Subject: 48-port patch panel for 19-inch racks

Hello,

We make cabling hardware: pressed steel and small plastic mouldings, assembled by hand. Contractors who fit out offices and schools want a 48-port Cat5e patch panel from us, 2U high and unshielded. Building cables are punched down once at the back, and patch cords are swapped at the front for years after. We plan 30,000 panels a year at a factory cost under €28.

It goes into EIA-310 racks: a face of 482.6 x 88.1 mm, M6 screws on 465.1 x 76.2 mm centres, and 450 mm between the posts. Cabinets are crowded, so it may reach no more than 40 mm behind the posts' front face. An installer holds it in one hand while starting the screws, so it should weigh 1.25 kg at most. The rack's bonding braid ends in an M4 lug and must be connected to the panel.

Ports are RJ45 to IEC 60603-7. The rear takes solid wire of 22 to 26 AWG with the usual 110 tool. Near-end crosstalk loss must be 43 dB or more at 100 MHz, and each conductor must carry 1.5 A. Plastics around the conductors must be V-0. The tool strikes with 130 N, a plug goes in with 20 N, and a snagged cord pulls with 75 N, on any port.

When a port is damaged, we want it replaced with the panel still in the rack and no more than eight ports disturbed. Only the rack's screws may show in front. Port labels need protection from rubbing, and must be changeable from the front without tools.

Two limits at our works: our moulds take nothing longer than 120 mm, and every screw is driven by hand.

Regards

**Design reasoning**

**Forty-eight plugs between two posts**

An RJ45 plug is 11.68 mm wide. One row of 48 would leave 450/48 = 9.4 mm a port, so there are two rows of 24. I take a port pitch of 15.5 mm: 24 ports fill 372 mm and leave 78 mm for walls and fixings.

**How many ports share a module**

One board and bezel for a whole row would be 372 mm long, far over the 120 mm mould limit, and one bad port would disturb 24. Eight ports take 124 mm before any wall is added. Forty-eight single jacks would be easy to replace, but need 48 small boards and 48 fixings, which the cost aim rules out.

Six ports it is: eight modules, in two rows of four. The bezel is 109 mm wide and the pitch 109.5, so the body behind the ears is 438 mm wide. Six ports also have 48 wires. Two rows of 24 at the 110 block's 3.81 mm pitch are 91.4 mm long, against 93 mm of jacks, so each port's wires lie right behind it.

**Keeping within 40 mm of depth**

If the boards lay flat behind the jacks, the two wire rows would need about 27 mm behind 20 mm of jack, 47 mm in all. Their posts would also point up or down, where no tool can reach them. So each board stands parallel to the face, jacks in front and wire rows behind. From the steel's front face there are 20.1 mm to the board, 1.6 mm of board and 12.6 mm to the tips of the wire posts: 34.3 mm, or 32.8 behind the posts' front, where the 1.5 mm ears rest.

**Two screws that hold everything**

The bezel enters its window from the front, and its rim lies on the steel. A rim stops a plug's push, but not a punch-down blow, which drives the module forward out of the window. The wire housing therefore has four feet that reach past the board and stand on the back of the steel.

Two 2.2 x 16 mm tapping screws pull housing, board and bezel together and clamp the steel between rim and feet. Separate fixings for bezel and board would mean more screws driven by hand; this way there are 16 a panel, all behind. They sit 2.6 mm below the module's middle, so their lugs let it into the window one way up only. Undoing two screws frees six ports.

**A stiff frame at the right weight**

The frame is 1.5 mm DC01 steel, its long edges folded 15 mm back and 6.5 mm in. Frame and tie bar weigh about 0.57 kg of an estimated 1.12 kg. In 2 mm steel they would gain 0.19 kg and take the panel to 1.31 kg, over the limit.

The strip between the two rows of windows is only 16.5 mm high and lies far from the folds. A tie bar, an angle 12 x 20 mm, is welded behind it. Strip and bar have a second moment of about 2,800 mm⁴, against 4.6 for the flat strip (16.5 x 1.5³/12). If they alone took the blow at mid-span, the moment would be 130 x 465/4 = 15,100 N mm and the stress about 85 MPa. A tab on the bar, masked from the powder coat, has an M4 thread for the braid.

**Springs in the jack**

Eight phosphor bronze springs, 0.45 mm thick, stand at 1.02 mm pitch and slope up at 15 degrees toward the mouth. They are 0.4 mm wide at the plug and 1.5 mm at the root, which could not fit side by side at that pitch. So odd and even springs part into two rows 2.4 mm apart, which also cuts crosstalk between them. I estimate 1.1 to 2.2 N a contact and 470 MPa at most, still to be tested.

The springs are pressed into a separate insert of PBT-GF30, which stands the solder's heat. The housing is PA6, which fills its 0.5 mm comb teeth. Only the spring ends are gilded, over nickel, and the tails tinned, to save cost.

**Wire terminals**

Each terminal is a 0.4 mm phosphor bronze fork with a 0.32 mm slot, narrower than the thinnest copper (0.40 mm). Its shoulder stands on the board, so the solder takes none of the blow. Its smallest section from wire to board is the tail, 1.95 x 0.4 = 0.78 mm², or 1.9 A/mm² at 1.5 A.

**Labels**

A printed card lies in a shallow pocket above each module's ports, under a clear polycarbonate cover with five barbed legs. A notch in the bezel's top edge lets a fingernail under the cover.

**Making the pieces**

- Frame: a progressive die pierces it and turns the lips; the two folds follow on a brake under a gooseneck punch, 60,000 strokes a year. Relief slots end the folds at the ears. It is powder coated together with the tie bar, itself from a progressive die.
- Mouldings: 240,000 bezels, covers and wire housings, and 1,440,000 jacks and inserts a year pay for hard moulds. Walls carry about half a degree of draft. Bezel, jack and wire housing need no slides; cover and insert need one each.
- Springs and terminals: progressive dies, delivered on reels at the pitch at which they are pressed in.
- Boards: two-layer FR4. The tracks, and the copper combs that are to cancel crosstalk, aren't in the model yet.
- Bought: the tapping screws.

**Order of assembly**

1. Press eight springs into each insert and snap it into its jack.
2. Press 48 terminals into the board from behind and solder them.
3. Set six jacks on the front, solder their tails between the terminal rows, and test the wiring.
4. Push the wire housing over the terminals and stick on the wiring label.
5. Weld the tie bar to the frame and coat both.
6. Put in each bezel from the front and its module from behind; drive two screws.
7. Lay in the cards and snap on the covers.

**Check against the brief**

- Rack fit: met. Face 482.6 x 88.1 mm, slots 12 x 7.5 mm on the given centres, body 438 mm.
- Depth behind the posts' front: met, 32.8 mm.
- Mass: met, about 1.12 kg from the pieces' volumes, against 1.25 kg.
- Braid: met, an M4 thread on bare metal; the installer brings the screw.
- RJ45 ports: the opening is 11.9 x 6.8 mm; spring force, and wear over years of cord changes, to be tested. Six-position telephone plugs may permanently bend the two outer springs. This is unsolved: either those springs are reshaped to survive it, or the buyer must say whether such plugs can be barred.
- 22 to 26 AWG: to be tested. I expect 22 AWG to leave a slot about 0.02 mm wider a side, after which it may no longer grip 26 AWG firmly. That stays open: the short, stiff tines must be reshaped to spring back further, unless the buyer, still to be asked, never needs 26 AWG in a slot that has held 22.
- Crosstalk: to be tested. I estimate 44 dB, only 1 dB in hand, so the copper combs may need trimming on the first boards.
- 1.5 A: to be tested, with the board's tracks. Among the contacts, the jack spring is the weak spot, with 0.4 x 0.45 = 0.18 mm², or 8.3 A/mm². A thicker one would be too stiff for the plug.
- V-0 around the conductors: met by bezel, jack, insert and wire housing. The label covers, which touch no conductor, are plain polycarbonate.
- 130 N blow: to be tested, on end and middle slots. The bar has margin, with about 85 MPa against a yield of at least 140 for DC01; the narrowest steel between windows is the 4.6 mm left between their lugs.
- 20 N push and 75 N pull: to be tested. In a pull, the jack's lower flange bears on 0.5 x 11.9 mm of bezel: 13 MPa if it takes everything.
- Repair in the rack: met, six ports disturbed.
- Clean front: met, all 16 of the panel's own screws are behind.
- Labels: protected; opening by fingernail to be tested, at an estimated 3.5 to 11 N a barb.
- Mould length: met, 109 mm at most.
- Cost: not costed; pieces and handwork must be priced against the €28 before release. Six-port boards, 16 screws, reeled contacts and sparing gold serve it.

The panel has eyes for cable ties but no cable bar; beyond them the rack must carry the cables.

design.py (build123d, millimetres) builds the pieces and their assembly, and ends with product, the parts list, where each made piece names the folder of its shop programs. Its other words: joins: how the copies of a body hold; flexible: thin and springy; order: each copy with the way it comes from, and how far; stands: false if it is held, hung or bolted down; mounted: what a wall, door or bench holds; part_of: the larger machine; yearly: how many are made in a year; spec: the ratings, loads, sizes and flows of such a product; tools: tool points with their payload.

FILE: design.py
"""48-port 2U Cat5e patch panel: eight six-port modules clamped in the windows of a folded steel frame."""
from math import radians, tan

from build123d import *


# A module's pieces are drawn with x across, y up and z toward the viewer.
DRAFT = 0.5

# Frame: EIA-310 / IEC 60297 rack 19, 2U
PANEL_W, PANEL_H, SHEET, BEND_R, EAR_R = 482.6, 88.1, 1.5, 1, 3
RACK_X, RACK_Y, SLOT_L, SLOT_W = 465.1, 76.2, 12, 7.5
FOLD_L, FOLD_D, LIP = 438, 15, 6.5  # the lower fold is like the upper
RELIEF_W, RELIEF_D = 3, 3.3
COLUMNS, ROWS, MODULE_X, MODULE_Y, MODULE_RISE = 4, 2, 109.5, 44, 1.5
WINDOW_PLAY, NECK_R = 0.25, 0.8

# Tie bar: an angle behind the strip between the rows, which stiffens the frame against the punch-down blow
BAR_LOW, BAR_TOP, BAR_D, BAR_R = -6.5, 5.5, 20, 2
# Earth point: a tab of the bar, masked bare, with an M4 thread for the lug of the rack's bonding braid
EARTH_X, EARTH_Y, EARTH_W, EARTH_D, EARTH_M, COLLAR_H = 205, -1.75, 12, 24, 4, 1.4

# Bezel and its carrier
BEZEL_W, BEZEL_H, BEZEL_T, BEVEL = 109, 32.5, 2.4, 2
PORTS, PORT_PITCH, PORT_Y, PLAY = 6, 15.5, -2.6, 0.1
JACK_D = 20  # from a jack's flange to the board
CARRIER_W, CARRIER_H, CARRIER_D, CARRIER_R, WALL = 96.6, 27, JACK_D + PLAY, 2.2, 1.7
SCREW_X, SCREW_L, BOSS_D, BORE_D, BORE_L, PILOT_D, PILOT_L = 49.6, 16, 5.2, 3, 6, 1.8, 13
PAD_Y, PAD_T, RIB_T = 7.8, 1.2, 1.6

# Labels
COVER_W, COVER_H, COVER_T, COVER_Y = 93, 10.2, 1.2, 11.1
CARD_W, CARD_H, CARD_T, CARD_R, CARD_Y, POCKET_D = 89, 7.3, 0.25, 0.5, 11.95, 0.3
LEG_Y, LEG_W, LEG_T, LEG_ROOM, LEG_CATCH, MID_LEGS = 9.5, 3.2, 1.2, 2.1, 6, 3
BARB, BARB_L, BARB_ANGLE, PRY_X, PRY_W = 0.55, 2, 60, 42, 5  # each barb lets go at 3.5 to 11 N
LABEL_W, LABEL_H = 92, 15  # the wiring label at the rear

# Jack: IEC 60603-7 RJ45, about the middle of its opening; the catch lies at z = 0
JACK_W, JACK_H = 15.3, 16.8
PLUG_W, PLUG_H, PLUG_STOP = 11.9, 6.8, 6.1
LATCH_W, LATCH_H, LATCH_LEAD, LEVER_W = 6.3, 1.55, 0.6, 4.06
ROOF_W, ROOF_H = 8.4, 1.3
FLANGE_TOP, FLANGE_LOW, FLANGE_T, NOSE_LEAD = 9.4, -9, 1.2, 0.3
ROOM_W, ROOM_TOP, ROOM_LOW, RAIL, STOP_T, NOSE_TOP = 12.2, 7.2, -7.2, 1.2, 2.5, -0.4
COMB_TOP, COMB_T, GUARD_T, GUARD_L, TOOTH = 2.6, 1.2, 0.9, 1.8, 0.5
PEG_X, PEG_Y, PEG_D, PEG_PAD = 6.1, -1.8, 1.8, 2.3
STEP_Y, STEP_D = -6.2, 1.5  # room for the terminals' solder joints

# Spring contacts, in spring temper, and the insert that they are stitched into
# Odd and even springs part into two rows behind the plug, which cuts their crosstalk and makes room for wide roots.
# Each is preloaded on the comb's floor. Blades 5.89 to 6.15 high lift it 0.7 to 1.1: 1.1 to 2.2 N, and 470 MPa at most.
PINS, PIN_PITCH, STRIP, STRIP_R = 8, 1.02, 0.45, 1
ROOT_Y, ROOT_W, ROOT_BITE, SPRING_W, TAPER_Z = 1.55, 1.5, 0.04, 0.4, -7.6
KNEE_Z, TOE_Z, TIP_Z, SPRING_ANGLE, TOE_ANGLE = -6.5, -2.3, -0.7, 15, 45
CRANK, CRANK_Z, CRANK_ANGLE, TAIL_OUT, TAIL_NECK = 1.2, -10.2, 40, 0.9, 0.5
ODD_FREE, EVEN_FREE = 1, 2.5  # degrees by which the crank's downward bend is formed further than it sits
INSERT_W, INSERT_H, INSERT_T, SLOT_LEAD, APRON_W, APRON_H, APRON_T = 12, 4.4, 2.5, 0.15, 9.6, 6.2, 1.2
ARM_X, ARM_T, ARM_H, ARM_BARB, ARM_CATCH, ARM_GAP, ARM_NOSE, ARM_R = 5.5, 0.8, 1.8, 0.4, -7.6, 0.25, 1, 0.3
ARM_TIP_T = 0.6  # an arm's tip is thinner, so that it has room to bend aside next to the lower comb

# Punch-down rows (IEC 60352-4) at the 110 block's pitch; z runs from the board outward
WIRES, WIRE_PITCH, ROW_Y, ROW_L, ANVIL = 4 * PORTS, 3.81, 10.1, 93, 1.2
POST_W, POST_H, POINT_H, WIRE_W, WIRE_FLOOR, WIRE_LEAD = 4.6, 11.6, 1, 0.8, 7.8, 0.6
DECK_L, DECK_H, RELIEF_L, RELIEF_H, HEAD_D, LUG_T = 108.8, 3.4, 90, 1.9, 4.6, 2
WAIST_H, TINE_ROOM, FUNNEL_W, FUNNEL_H, CORE_W, CORE_H = 6.5, 3, 1.4, 0.8, 1.1, 5.8
FOOT_L, FOOT_W, FOOT_Y = 5.4, 2.6, 12
EYE_Y, EYE_W, EYE_T, TIE_W, TIE_H = 2.7, 3, 1.7, 3.8, 2.5
# The tines are short and stiff, to cut through the insulation to solid copper of 0.40 to 0.64 (26 to 22 AWG)
# From the wire to the board the section is 0.78 mm2 or more, for the rated 1.5 A.
BLADE_T, BLADE_W, BLADE_H, TINES_W, GRIP_W, GRIP_ROOT, GRIP_R = 0.4, 3.2, 10.8, 2, 0.32, 4.2, 0.15
MOUTH_W, MOUTH_H, STEM_W, STEM_LEAD = 1.1, 0.9, 1.95, 0.5

# Circuit board
BOARD_W, BOARD_H, BOARD_T, BOARD_R, LUG_R = 96.4, 26.6, 1.6, 2, 3
SCREW_HOLE, PIN_HOLE, PEG_HOLE, TAIL_SLOT_L, TAIL_SLOT_W = 2.5, 0.8, PEG_D + 0.2, 2, 1


def row(count, pitch):
    return [(i - (count - 1) / 2) * pitch for i in range(count)]


MODULES = [(x, MODULE_RISE - y) for y in row(ROWS, MODULE_Y) for x in row(COLUMNS, MODULE_X)]
PORT_XS, WIRE_XS, LEG_XS = row(PORTS, PORT_PITCH), row(WIRES, WIRE_PITCH), row(MID_LEGS, 2 * PORT_PITCH)
PIN_SPOTS = [(x, CRANK * (-1) ** i) for i, x in enumerate(row(PINS, PIN_PITCH))]  # pins 1 to 8: x, tail's offset
SCREWS = [(x, PORT_Y) for x in (-SCREW_X, SCREW_X)]  # off the module's middle, so that their lugs key it in its window
INSERT_Z, TAIL_Z, STOP_Z = INSERT_T - JACK_D, -JACK_D - BOARD_T - TAIL_OUT, -PLUG_STOP - STOP_T
RECESS_Z, LEAN = BEZEL_T - COVER_T, tan(radians(DRAFT))
BARB_Z = PLAY / 2 - LEG_CATCH - BARB / tan(radians(BARB_ANGLE))


def band(width, low, high):
    """A rectangle between two heights."""
    with BuildSketch() as sketch:
        with Locations((0, (low + high) / 2)):
            Rectangle(width, high - low)
    return sketch.sketch


def module_outline(width, height, corner_r, lug_r):
    """A rounded rectangle with a lug for a screw at each end."""
    with BuildSketch() as sketch:
        RectangleRounded(width, height, corner_r)
        with Locations((0, PORT_Y)):
            SlotCenterToCenter(2 * SCREW_X, 2 * lug_r)
        fillet([v for v in sketch.vertices() if abs(abs(v.X) - width / 2) < 1e-3 and abs(v.Y - PORT_Y) < 2 * lug_r], NECK_R)
    return sketch.sketch


def make_window():
    return module_outline(CARRIER_W + 2 * WINDOW_PLAY, CARRIER_H + 2 * WINDOW_PLAY, CARRIER_R, BOSS_D / 2 + WINDOW_PLAY)


def make_frame():
    """A channel with inturned lips between two flat ears."""
    edge, front, back = (PANEL_H - SHEET) / 2, -SHEET / 2, SHEET / 2 - FOLD_D
    half = [(PANEL_H / 2 - LIP, back), (edge, back), (edge, front)]
    with BuildPart() as frame:
        with BuildSketch(Plane.YZ):
            with BuildLine():
                FilletPolyline(*half, *[(-y, z) for y, z in reversed(half)], radius=BEND_R + SHEET / 2)
            trace(line_width=SHEET)
        extrude(amount=FOLD_L / 2, both=True)
        with BuildSketch():
            RectangleRounded(PANEL_W, PANEL_H, EAR_R)
            Rectangle(FOLD_L, PANEL_H, mode=Mode.SUBTRACT)
            with GridLocations(FOLD_L + RELIEF_W, PANEL_H, 2, 2):
                SlotOverall(2 * RELIEF_D, RELIEF_W, rotation=90, mode=Mode.SUBTRACT)
        extrude(amount=-SHEET)
        with BuildSketch():
            with GridLocations(RACK_X, RACK_Y, 2, 2):
                SlotOverall(SLOT_L, SLOT_W)
            with Locations(*MODULES):
                add(make_window())
        extrude(amount=-SHEET, mode=Mode.SUBTRACT)
    return frame.part


def make_tie_bar():
    web, tab, radius = BAR_TOP - SHEET / 2, SHEET / 2 - EARTH_D, BEND_R + SHEET / 2
    with BuildPart() as bar:
        with BuildSketch(Plane.YZ):
            with BuildLine():
                FilletPolyline((BAR_LOW, -SHEET / 2), (web, -SHEET / 2), (web, -BAR_D), radius=radius)
            trace(line_width=SHEET)
        extrude(amount=FOLD_L / 2, both=True)
        fillet(bar.edges().filter_by(Axis.Y).group_by(Axis.Z)[0], BAR_R)
        with BuildSketch(Plane.YZ.offset(EARTH_X)):  # earth tab
            with BuildLine():
                FilletPolyline((web, -BAR_D), (web, tab), (BAR_LOW, tab), radius=radius)
            trace(line_width=SHEET)
        extrude(amount=EARTH_W / 2, both=True)
        fillet(bar.edges(Select.LAST).filter_by(Axis.Z).group_by(Axis.Y)[0], BAR_R)
        with Locations((EARTH_X, EARTH_Y, (SHEET + COLLAR_H) / 2 - EARTH_D)):  # its tapped collar
            Cylinder((EARTH_M + SHEET) / 2, SHEET + COLLAR_H)
            Cylinder(EARTH_M / 2, SHEET + COLLAR_H, mode=Mode.SUBTRACT)
    return bar.part


def make_bezel():
    """Its rim lies on the front of the steel; two screws draw it against the IDC housing's feet behind."""
    recess_w, ceiling = COVER_W + 2 * PLAY, CARRIER_H / 2 - WALL + PLAY
    with BuildPart() as bezel:
        with BuildSketch():
            Rectangle(BEZEL_W, BEZEL_H)
        extrude(amount=BEZEL_T)
        chamfer(bezel.edges().group_by(Axis.Z)[-1], BEVEL)
        with BuildSketch() as recess:  # flat seat for the label's cover
            add(band(recess_w, PORT_Y, BEZEL_H / 2))
        extrude(amount=BEZEL_T, mode=Mode.SUBTRACT)
        extrude(recess.sketch, amount=RECESS_Z)
        with BuildSketch(Plane.XY.offset(RECESS_Z)):  # pocket for the card
            with Locations((0, CARD_Y)):
                Rectangle(CARD_W + 2 * PLAY, CARD_H + 2 * PLAY)
        extrude(amount=-POCKET_D, mode=Mode.SUBTRACT)
        with BuildSketch():  # carrier and screw bosses
            RectangleRounded(CARRIER_W, CARRIER_H, CARRIER_R)
            with Locations((0, PORT_Y)):
                SlotCenterToCenter(2 * SCREW_X, BOSS_D)
        extrude(amount=-CARRIER_D, taper=DRAFT)
        with BuildSketch():  # room for six jacks
            RectangleRounded(CARRIER_W - 2 * WALL, CARRIER_H - 2 * WALL, CARRIER_R - WALL)
        extrude(amount=-CARRIER_D, taper=-DRAFT, mode=Mode.SUBTRACT)
        with BuildSketch(Plane.XY.offset(-CARRIER_D)):  # stepped screw holes
            with Locations(*SCREWS):
                Circle(BORE_D / 2)
        extrude(amount=BORE_L, taper=DRAFT, mode=Mode.SUBTRACT)
        with BuildSketch(Plane.XY.offset(BORE_L - CARRIER_D)):
            with Locations(*SCREWS):
                Circle(PILOT_D / 2)
        extrude(amount=PILOT_L, taper=DRAFT, mode=Mode.SUBTRACT)
        with BuildSketch():  # window for the jacks, slots for the cover's legs, and a notch to pry it off
            with Locations((0, PORT_Y)):
                Rectangle(recess_w, JACK_H + 2 * PLAY)
            with Locations((0, LEG_Y)), GridLocations(recess_w - LEG_ROOM, 0, 2, 1):
                Rectangle(LEG_ROOM, LEG_W + 2 * PLAY)
            with Locations(*[(x, 0) for x in LEG_XS]):
                add(band(LEG_W + 2 * PLAY, PORT_Y, PAD_Y))
            with Locations((PRY_X, 0)):
                add(band(PRY_W, CARRIER_H / 2 + WALL, BEZEL_H / 2))
        extrude(amount=BEZEL_T, mode=Mode.SUBTRACT)
        with BuildSketch(Plane.XY.offset(-LEG_CATCH)):  # catches for the end legs
            with Locations((0, LEG_Y)):
                Rectangle(BEZEL_W, LEG_W + 2 * PLAY)
        extrude(amount=-CARRIER_D, taper=-DRAFT, mode=Mode.SUBTRACT)
        with BuildSketch():  # ribs that the middle legs catch behind
            with Locations(*[(x, 0) for x in LEG_XS]):
                add(band(RIB_T, PAD_Y, ceiling + 2 * PLAY))
        extrude(amount=-LEG_CATCH, taper=DRAFT)
        with BuildSketch():  # pad that backs the label's floor against a pull on the jacks
            add(band(recess_w - 2 * LEG_ROOM, PAD_Y, ceiling))
        extrude(amount=-PAD_T)
    return bezel.part


def make_leg():
    """A leg of the cover, with a barb toward +x that is ramped both ways."""
    lean, tip = LEG_CATCH * LEAN, -LEG_CATCH - BARB_L
    with BuildPart() as leg:
        with BuildSketch(Plane.XZ):
            Polygon((-LEG_T - lean, RECESS_Z), (lean / 2 - LEG_T, tip), (-PLAY, tip), (BARB, BARB_Z - 2 * PLAY), (BARB, BARB_Z),
                    (0, PLAY / 2 - LEG_CATCH), (-lean, RECESS_Z), align=None)
        extrude(amount=LEG_W / 2, both=True)
    return leg.part


def make_cover():
    """A leg at each end and three along its lower edge; it is peeled off from the notch."""
    with BuildPart() as cover:
        with BuildSketch(Plane.XY.offset(RECESS_Z)):
            Rectangle(COVER_W - 2 * LEG_CATCH * LEAN, COVER_H)
        extrude(amount=COVER_T)
        with Locations((0, LEG_Y - COVER_Y)), PolarLocations(COVER_W / 2, 2):
            add(make_leg())
        with Locations(*[Pos(x, PAD_Y - PLAY - COVER_Y) * Rot(0, 0, 90) for x in LEG_XS]):
            add(make_leg())
    return cover.part


def make_card(width, height):
    with BuildPart() as card:
        with BuildSketch():
            RectangleRounded(width, height, CARD_R)
        extrude(amount=CARD_T)
    return card.part


def make_plug_room():
    """The jack's cavity, and the rebates at its end that the insert's barbs catch in."""
    with BuildPart() as room:
        with BuildSketch(Plane.XY.offset(-PLUG_STOP)):
            Rectangle(PLUG_W, PLUG_H)
        extrude(amount=PLUG_STOP + BEZEL_T, taper=-DRAFT)
        with BuildSketch(Plane.XY.offset(-PLUG_STOP)):
            with Locations((0, ROOT_Y)), GridLocations(PLUG_W - ARM_T, 0, 2, 1):
                Rectangle(ARM_T, ARM_H + 2 * PLAY)
        extrude(amount=PLUG_STOP + ARM_CATCH)
    return room.part


def comb(front, back):
    """Teeth on both sides of each spring, seen from above; their pointed backs lead the springs in."""
    with BuildSketch() as teeth:
        with GridLocations(PIN_PITCH, 0, PINS + 1, 1):
            half = [(TOOTH / 2, front), (TOOTH / 2, back + TOOTH), (TOOTH / 4, back)]
            Polygon(*[(-x, z) for x, z in half], *reversed(half), align=None)
    return teeth.sketch


def make_jack():
    """Shut in between the bezel and the board."""
    roof, ledge = PLUG_H / 2, ROOT_Y - STRIP / 2
    seat_low, seat_top = ROOT_Y - INSERT_H / 2, ROOT_Y + INSERT_H / 2
    with BuildPart() as jack:
        with BuildSketch() as face:
            Rectangle(JACK_W, JACK_H)
        extrude(amount=BEZEL_T)
        chamfer(jack.edges().filter_by(Axis.X).group_by(Axis.Z)[-1], NOSE_LEAD)
        extrude(face.sketch, amount=-JACK_D, taper=DRAFT)
        with BuildSketch():  # flange behind the bezel
            add(band(PLUG_W, FLANGE_LOW, FLANGE_TOP))
        extrude(amount=-FLANGE_T)
        with BuildSketch():  # mouth: way for the latch and its lever
            add(band(LATCH_W, -roof - LATCH_H, 0))
            add(band(LEVER_W, -JACK_H / 2, 0))
        extrude(amount=BEZEL_T, mode=Mode.SUBTRACT)
        with BuildSketch(Plane.XY.offset(GUARD_T)):  # notch in its roof; the wall behind it shields the springs' tips
            add(band(ROOF_W, 0, roof + ROOF_H))
        extrude(amount=BEZEL_T, mode=Mode.SUBTRACT)
        with BuildSketch(Plane.XY.offset(BEZEL_T)):  # lead-in for the latch
            add(band(LATCH_W + 2 * LATCH_LEAD, -roof - LATCH_H - LATCH_LEAD, 0))
        extrude(amount=-LATCH_LEAD, taper=45, mode=Mode.SUBTRACT)
        with BuildSketch():  # rooms above and below the plug, cored from behind
            add(band(ROOM_W, seat_top + RAIL, ROOM_TOP))
            add(band(ROOF_W, COMB_TOP + 2 * PLAY, ROOM_TOP))
            add(band(ROOM_W, ROOM_LOW, -roof - RAIL))
            add(band(LATCH_W, ROOM_LOW, NOSE_TOP))
        extrude(amount=-JACK_D, taper=-DRAFT, mode=Mode.SUBTRACT)
        with BuildSketch(Plane.XZ.offset(-COMB_TOP)):  # upper comb, which holds each tip in a slot of its own
            add(comb(0, -GUARD_L))
        extrude(amount=COMB_TOP - ROOM_TOP - PLAY)
        add(make_plug_room(), mode=Mode.SUBTRACT)
        with BuildSketch(Plane.XY.offset(STOP_Z)):  # room behind the plug's stop, with rails for the insert
            add(band(ROOM_W, -roof - RAIL, seat_low - PEG_PAD))
            add(band(2 * PEG_X - PEG_PAD, -roof, roof))
            add(band(ROOM_W, seat_low, seat_top))
        extrude(amount=-JACK_D, taper=-DRAFT, mode=Mode.SUBTRACT)
        with BuildSketch(Plane.XY.offset(STOP_Z)):  # way through the stop for the insert's arms and the springs
            add(band(2 * ARM_X + PLAY, ROOT_Y - ARM_H / 2 - PLAY, roof))
            add(band(PINS * PIN_PITCH + TOOTH, 0, ledge), mode=Mode.SUBTRACT)
        extrude(amount=STOP_T, mode=Mode.SUBTRACT)
        with BuildSketch(Plane.XZ.offset(-ledge)):  # lower comb, on whose floor the springs are preloaded
            add(comb(-PLUG_STOP, -PLUG_STOP - COMB_T))
        extrude(amount=ledge - COMB_TOP)
        with BuildSketch(Plane.XY.offset(-JACK_D)):  # step over the lower terminals' tails
            add(band(JACK_W, -JACK_H / 2, STEP_Y))
        extrude(amount=STEP_D, mode=Mode.SUBTRACT)
        with BuildSketch(Plane.XY.offset(-JACK_D)):  # pegs
            with Locations((0, PEG_Y)), GridLocations(2 * PEG_X, 0, 2, 1):
                Circle(PEG_D / 2)
        extrude(amount=-BOARD_T)
        chamfer(jack.edges().group_by(Axis.Z)[0], 2 * PLAY)
    return jack.part


def contact_path(crank):
    """The middle line (y, z) of a contact as it sits, from its tip to its tail."""
    run, toe = CRANK / tan(radians(CRANK_ANGLE)), (TOE_Z - KNEE_Z) * tan(radians(SPRING_ANGLE))
    return [(toe + (TIP_Z - TOE_Z) * tan(radians(TOE_ANGLE)), TIP_Z), (toe, TOE_Z), (0, KNEE_Z), (0, CRANK_Z + run / 2),
            (crank, CRANK_Z - run / 2), (crank, TAIL_Z)]


def contact_edge():
    """One edge (x, z) of a contact: narrow in the plug, widest in the insert, narrow in the board."""
    narrow, wide = SPRING_W / 2, ROOT_W / 2
    return [(narrow, 0), (narrow, TAPER_Z), (wide, INSERT_Z), (wide, TAIL_NECK - JACK_D), (narrow, -JACK_D), (narrow, TAIL_Z)]


def make_contact(crank):
    with BuildPart() as contact:
        with BuildSketch(Plane.YZ):
            with BuildLine():
                FilletPolyline(*contact_path(crank), radius=STRIP_R + STRIP / 2)
            trace(line_width=STRIP)
        extrude(amount=ROOT_W, both=True)
        with BuildSketch(Plane.XZ):
            Polygon(*contact_edge(), *[(-x, z) for x, z in reversed(contact_edge())], align=None)
        extrude(amount=PLUG_H, both=True, mode=Mode.INTERSECT)
    return contact.part


def make_slots():
    """The insert's slots: each is a little narrower than the root that is pressed into it."""
    with BuildPart() as slots:
        with BuildSketch(Plane.XY.offset(-JACK_D)):
            with Locations(*PIN_SPOTS):
                Rectangle(ROOT_W - 2 * ROOT_BITE, STRIP)
        extrude(amount=INSERT_T - SLOT_LEAD)
        extrude(slots.faces().group_by(Axis.Z)[-1], amount=SLOT_LEAD, taper=-30)
    return slots.part


def make_insert():
    """Its body and the fronts of its arms fit the jack's drafted rails without play."""
    catch, shoulder = ARM_CATCH + ARM_GAP, STOP_Z - 2 * PLAY
    with BuildPart() as insert:
        with BuildSketch(Plane.XY.offset(INSERT_Z)):
            Rectangle(INSERT_W, INSERT_H + 2 * (STOP_Z - INSERT_Z) * LEAN)
        extrude(amount=-INSERT_T)
        with BuildSketch(Plane.XZ.offset(INSERT_H / 2)):  # apron that shuts the back of the jack
            add(band(APRON_W, INSERT_Z - APRON_T, INSERT_Z))
        extrude(amount=APRON_H, taper=2 * DRAFT)
        with BuildSketch(Plane.XZ):  # arms, which run between the jack's rails and hold the springs' height
            Polygon((ARM_X - ARM_T - PLAY, INSERT_Z), (ARM_X, INSERT_Z), (ARM_X, shoulder), (ARM_X - ARM_T, shoulder), align=None)
            mirror(about=Plane.YZ)
        extrude(amount=INSERT_H / 2, both=True)
        fillet([e for e in insert.edges().filter_by(Axis.Y)
                if abs(e.center().Z - INSERT_Z) < PLAY and abs(abs(e.center().X) - ARM_X) < PLAY], ARM_R)
        with BuildSketch(Plane.XZ):  # their barbed tips
            Polygon((ARM_X - ARM_TIP_T, shoulder), (ARM_X, shoulder), (ARM_X, catch), (ARM_X + ARM_BARB, catch),
                    (ARM_X + ARM_BARB, catch + 2 * PLAY), (ARM_X, catch + ARM_NOSE), (ARM_X - ARM_TIP_T, catch + ARM_NOSE), align=None)
            mirror(about=Plane.YZ)
        extrude(amount=ARM_H / 2, both=True)
        add(make_slots(), mode=Mode.SUBTRACT)
    return insert.part

def make_idc_hollows():
    """What is cored from the board's side of the IDC housing."""
    with BuildPart() as hollows:
        with BuildSketch():  # room for the jacks' tails
            Rectangle(RELIEF_L, 2 * ROW_Y - POST_W)
        extrude(amount=RELIEF_H, taper=DRAFT)
        with BuildSketch(Plane.XY.offset(WAIST_H)):  # pockets for the terminals' roots
            with GridLocations(WIRE_PITCH, 2 * ROW_Y, WIRES, 2):
                Rectangle(BLADE_W + PLAY, BLADE_T + PLAY)
        extrude(amount=-WAIST_H, taper=-DRAFT)
        with BuildSketch(Plane.YZ):  # funnels that lead the terminals in
            with Locations((-ROW_Y, FUNNEL_H / 2), (ROW_Y, FUNNEL_H / 2)):
                Trapezoid(FUNNEL_W, FUNNEL_H, 60)
        extrude(amount=WIRES * WIRE_PITCH / 2, both=True)
        with BuildSketch():  # cores under the anvils
            with GridLocations(PORT_PITCH, 2 * ROW_Y + POST_W - CORE_W / 2, PORTS, 2):
                Rectangle(PORT_PITCH - 2 * ANVIL, CORE_W)
        extrude(amount=CORE_H, taper=DRAFT)
        with BuildSketch():  # ways for the cable ties
            with Locations((0, EYE_Y)), GridLocations(DECK_L - TIE_W - 2 * EYE_T, 0, 2, 1):
                Rectangle(TIE_W, EYE_W + 4 * PLAY)
        extrude(amount=DECK_H + TIE_H, taper=DRAFT)
    return hollows.part


def make_idc_housing():
    """A deck that backs the board, with two rows of wire slots; its four feet take the punch-down blow straight to the steel.

    Cables lie along the label between the rows and are tied to an eye at each end; from there the rack carries them.
    """
    top, inner, outer = POST_H + POINT_H, ROW_Y - POST_W / 2, ROW_Y + POST_W / 2 + ANVIL
    with BuildPart() as housing:
        with BuildSketch():
            RectangleRounded(DECK_L, 2 * (outer + PLAY), ANVIL)
        extrude(amount=DECK_H, taper=DRAFT)
        with BuildSketch(Plane.XY.offset(DECK_H)):  # bases; outside the posts their top is the anvil for the 110 tool's knife
            add(band(ROW_L + 2 * PLAY, inner - PLAY, outer))
            mirror(about=Plane.XZ)
        extrude(amount=WIRE_FLOOR - DECK_H, taper=DRAFT)
        with BuildSketch(Plane.XY.offset(WIRE_FLOOR)):  # posts
            with GridLocations(0, 2 * ROW_Y, 1, 2):
                Rectangle(ROW_L, POST_W)
        extrude(amount=top - WIRE_FLOOR, taper=DRAFT)
        with BuildSketch(Plane.XZ):  # slots for a pair of wires, with the pointed post that parts them
            near, far, lean = (WIRE_PITCH - WIRE_W) / 2, (WIRE_PITCH + WIRE_W) / 2, PLAY / 2
            half = [(2 * PLAY, top), (near - lean, POST_H - WIRE_LEAD), (near, WIRE_FLOOR), (far, WIRE_FLOOR),
                    (far + lean, POST_H - WIRE_LEAD), (far + WIRE_LEAD, POST_H), (WIRE_PITCH + WIRE_W, POST_H), (WIRE_PITCH + WIRE_W, top)]
            with GridLocations(2 * WIRE_PITCH, 0, WIRES // 2, 1):
                Polygon(*half, align=None)
            mirror(about=Plane.YZ)
        extrude(amount=outer, both=True, mode=Mode.SUBTRACT)
        with BuildSketch(Plane.XY.offset(WAIST_H)):  # pockets in which the tines spread
            with GridLocations(WIRE_PITCH, 2 * ROW_Y, WIRES, 2):
                Rectangle(TINE_ROOM, BLADE_T + 2 * PLAY)
        extrude(amount=top - WAIST_H, taper=-DRAFT, mode=Mode.SUBTRACT)
        with BuildSketch(Plane.XY.offset(DECK_H)):  # eyes for cable ties
            with Locations((0, EYE_Y)), GridLocations(DECK_L - TIE_W - 2 * EYE_T - PLAY, 0, 2, 1):
                Rectangle(TIE_W + 2 * EYE_T, EYE_W)
        extrude(amount=TIE_H + EYE_T, taper=DRAFT)
        with BuildSketch():  # feet, which the powder on the steel preloads
            with GridLocations(DECK_L - FOOT_L, 2 * FOOT_Y, 2, 2):
                RectangleRounded(FOOT_L, FOOT_W, ANVIL)
        extrude(amount=SHEET - CARRIER_D - BOARD_T, taper=DRAFT)
        with Locations(*[(x, y, DECK_H) for x, y in SCREWS]):
            CounterBoreHole(SCREW_HOLE / 2, HEAD_D / 2, DECK_H - LUG_T, DECK_H)
        add(make_idc_hollows(), mode=Mode.SUBTRACT)
    return housing.part


def blade_outline():
    """Half of a terminal, from its tail's tip to its slot's root; y = 0 is the shoulder that stands on the board."""
    tail = -BOARD_T - TAIL_OUT
    return [((STEM_W - STEM_LEAD) / 2, tail), (STEM_W / 2, tail + STEM_LEAD), (STEM_W / 2, 0), (BLADE_W / 2, 0), (BLADE_W / 2, GRIP_ROOT),
            (TINES_W / 2, BLADE_H), (MOUTH_W / 2, BLADE_H), (GRIP_W / 2, BLADE_H - MOUTH_H), (GRIP_W / 2, GRIP_ROOT)]


def make_terminal():
    """Stitched into the board from the reel; the corners of its tail grip a plated slot until it is soldered."""
    half = blade_outline()
    with BuildPart() as terminal:
        with BuildSketch() as blade:
            Polygon(*half, *[(-x, y) for x, y in reversed(half)], align=None)
            fillet([v for v in blade.vertices() if abs(v.Y - GRIP_ROOT) < PLAY and abs(v.X) < GRIP_W], GRIP_R)
        extrude(amount=BLADE_T / 2, both=True)
    return terminal.part


def make_board():
    with BuildPart() as board:
        with BuildSketch():
            add(module_outline(BOARD_W, BOARD_H, BOARD_R, LUG_R))
            with Locations(*SCREWS):
                Circle(SCREW_HOLE / 2, mode=Mode.SUBTRACT)
            with GridLocations(WIRE_PITCH, 2 * ROW_Y, WIRES, 2):
                SlotOverall(TAIL_SLOT_L, TAIL_SLOT_W, mode=Mode.SUBTRACT)
            with Locations(*[(x, PORT_Y) for x in PORT_XS]):
                with Locations(*[(x, ROOT_Y + crank) for x, crank in PIN_SPOTS]):
                    Circle(PIN_HOLE / 2, mode=Mode.SUBTRACT)
                with Locations((-PEG_X, PEG_Y), (PEG_X, PEG_Y)):
                    Circle(PEG_HOLE / 2, mode=Mode.SUBTRACT)
        extrude(amount=BOARD_T)
    return board.part


def make_screw():
    """Pan-head tapping screw 2.2 x 16."""
    with BuildPart() as screw:
        with BuildSketch(Plane.XZ):
            Polygon((0, -SCREW_L), (0.2, -SCREW_L), (1.1, 1.76 - SCREW_L), (1.1, 0), (2.1, 0), (2.1, 1.06), (1.4, 1.83), (0, 1.83), align=None)
        revolve(axis=Axis.Z)
    return screw.part


if __name__ == "__main__":
    frame, bar, bezel, cover = make_frame(), make_tie_bar(), make_bezel(), make_cover()
    jack, insert = make_jack(), make_insert()
    card, label = make_card(CARD_W, CARD_H), make_card(LABEL_W, LABEL_H)
    odd, even = make_contact(CRANK), make_contact(-CRANK)
    board, housing, terminal, screw = make_board(), make_idc_housing(), make_terminal(), make_screw()

    panel = Pos(0, 0, PANEL_H / 2) * Rot(90, 0, 0)
    modules = [panel * Pos(x, y) for x, y in MODULES]
    backs = [m * Pos(0, 0, -CARRIER_D - BOARD_T) * Rot(0, 180, 0) for m in modules]
    ports = [m * Pos(x, PORT_Y, JACK_D - CARRIER_D) for m in modules for x in PORT_XS]
    assembly = Compound(children=[
        panel * frame,  # Frame-1
        panel * Pos(0, MODULE_RISE, -SHEET) * bar,  # Tie bar-1
        *[m * bezel for m in modules],  # Bezel
        *[m * Pos(0, COVER_Y) * cover for m in modules],  # Label cover
        *[m * Pos(0, CARD_Y, RECESS_Z - POCKET_D) * card for m in modules],  # Label card
        *[p * jack for p in ports],  # Jack housing
        *[p * Pos(0, ROOT_Y) * insert for p in ports],  # Contact insert
        *[p * Pos(x, ROOT_Y) * odd for p in ports for x, _ in PIN_SPOTS[0::2]],  # Odd contact
        *[p * Pos(x, ROOT_Y) * even for p in ports for x, _ in PIN_SPOTS[1::2]],  # Even contact
        *[m * Pos(0, 0, -CARRIER_D - BOARD_T) * board for m in modules],  # Circuit board
        *[b * housing for b in backs],  # IDC housing
        *[b * Pos(x, y) * Rot(90, 0, 0) * terminal for b in backs for y in (ROW_Y, -ROW_Y) for x in WIRE_XS],  # IDC terminal
        *[b * Pos(0, 0, DECK_H) * label for b in backs],  # Wiring label
        *[b * Pos(x, y, LUG_T) * screw for b in backs for x, y in SCREWS],  # Board screw
    ])


def copies(name, n, each):
    """The copies of a piece in the n-th unit that has `each` of them."""
    return [f"{name}-{(n - 1) * each + i + 1}" for i in range(each)]


FRONT, REAR = [0, -1, 0], [0, 1, 0]
# 17 projection welds along the bar's foot, made in a jig, leave the front unmarked; the projections are not drawn
joins = [["Tie bar-1", "Frame-1", "weld"]]
order = [{"put": ["Frame-1"]}, {"put": ["Tie bar-1"], "from": REAR, "travel": 30}]
for m in range(1, len(MODULES) + 1):
    terminals = copies("IDC terminal", m, 2 * WIRES)
    joins += [[t, f"Circuit board-{m}", "solder"] for t in terminals]
    on_board = [{"put": [f"Circuit board-{m}"]}, {"put": terminals, "from": REAR, "travel": 10}]
    for p in range((m - 1) * PORTS + 1, m * PORTS + 1):
        contacts = copies("Odd contact", p, PINS // 2) + copies("Even contact", p, PINS // 2)
        joins += [[c, f"Contact insert-{p}", "press"] for c in contacts] + [[c, f"Circuit board-{m}", "solder"] for c in contacts]
        joins += [[f"Contact insert-{p}", f"Jack housing-{p}", "snap"]]
        on_board += [{"group": f"jack {p}", "steps": [{"put": [f"Contact insert-{p}"]}, {"put": contacts, "from": FRONT, "travel": 20},
                                                      {"put": [f"Jack housing-{p}"], "from": FRONT, "travel": 25}]},
                     {"put": [f"@jack {p}"], "from": FRONT, "travel": 15}]
    joins += [[f"Wiring label-{m}", f"IDC housing-{m}", "glue"], [f"Label cover-{m}", f"Bezel-{m}", "snap"]]
    order += [{"group": f"module {m}", "steps": on_board + [{"put": [f"IDC housing-{m}"], "from": REAR, "travel": 35},
                                                            {"put": [f"Wiring label-{m}"], "from": REAR, "travel": 15}]},
              {"put": [f"Bezel-{m}"], "from": FRONT, "travel": 25},
              {"put": [f"@module {m}"], "from": REAR, "travel": 40},
              {"put": copies("Board screw", m, 2), "from": REAR, "travel": 30}]
order += [{"put": copies("Label card", 1, len(MODULES)), "from": FRONT, "travel": 10},
          {"put": copies("Label cover", 1, len(MODULES)), "from": FRONT, "travel": 15}]
PUNCH_AT = [MODULES[1][0], CARRIER_D + BOARD_T + WIRE_FLOOR, PANEL_H / 2 + MODULES[1][1] - ROW_Y]

product = {
    "name": "48-port 2U Cat5e patch panel",
    "yearly": 30000,
    "pieces": {
        "Frame": {"folder": "frame", "material": "steel DC01", "finish": "#1c1c1c paint"},  # powder coat
        "Tie bar": {"folder": "tie_bar", "material": "steel DC01", "finish": "#1c1c1c paint"},  # powder coat
        "Bezel": {"folder": "bezel", "material": "PC-ABS V0", "finish": "#262628 plastic"},
        "Label cover": {"folder": "label_cover", "material": "PC", "finish": "clear"},
        "Label card": {"folder": "label_card", "material": "card", "finish": "white card"},
        "Jack housing": {"folder": "jack_housing", "material": "PA6 V0", "finish": "#262628 plastic"},  # nylon fills the combs
        "Contact insert": {"folder": "contact_insert", "material": "PBT-GF30 V0", "finish": "black plastic"},
        # A maker gilds only the springs, over nickel, and tins the tails
        "Odd contact": {"folder": "odd_contact", "material": "phosphor bronze", "finish": "gold", "flexible": True},
        "Even contact": {"folder": "even_contact", "material": "phosphor bronze", "finish": "gold", "flexible": True},
        "Circuit board": {"folder": "circuit_board", "material": "FR4", "finish": "green plastic"},  # solder mask
        "IDC housing": {"folder": "idc_housing", "material": "PBT-GF30 V0", "finish": "#e8e4d8 plastic"},
        "IDC terminal": {"folder": "idc_terminal", "material": "phosphor bronze", "finish": "tin"},
        "Wiring label": {"folder": "wiring_label", "material": "card", "finish": "white card"},  # self-adhesive
        "Board screw": {"bought": "TAPPING 2.2x16"},
    },
    "joins": joins,
    "order": order,
    "stands": False,
    "mounted": ["Frame-1"],
    "part_of": "19-inch rack",
    "spec": {
        "size": [PANEL_W, None, PANEL_H],
        "grams": 1000,
        "watts": 0,
        "mates": [["Frame-1", "rack 19 2U"], ["Jack housing-1", "RJ45 jack"], ["IDC housing-1", "110 punch-down"]],
        "swap": {"pull": FRONT, "grip": "Frame-1", "tools": True},  # first undo four M6 screws, which are the rack's
        "loads": [{"on": "IDC housing-2", "newtons": 130, "way": FRONT, "at": PUNCH_AT},  # a punch-down tool
                  {"on": "Jack housing-9", "newtons": 20, "way": REAR},  # a plug going in
                  {"on": "Jack housing-9", "newtons": 75, "way": FRONT}],  # a pull on its cord
        "amps": {"Odd contact-1": 1.5, "Even contact-1": 1.5, "IDC terminal-1": 1.5},
    },
}
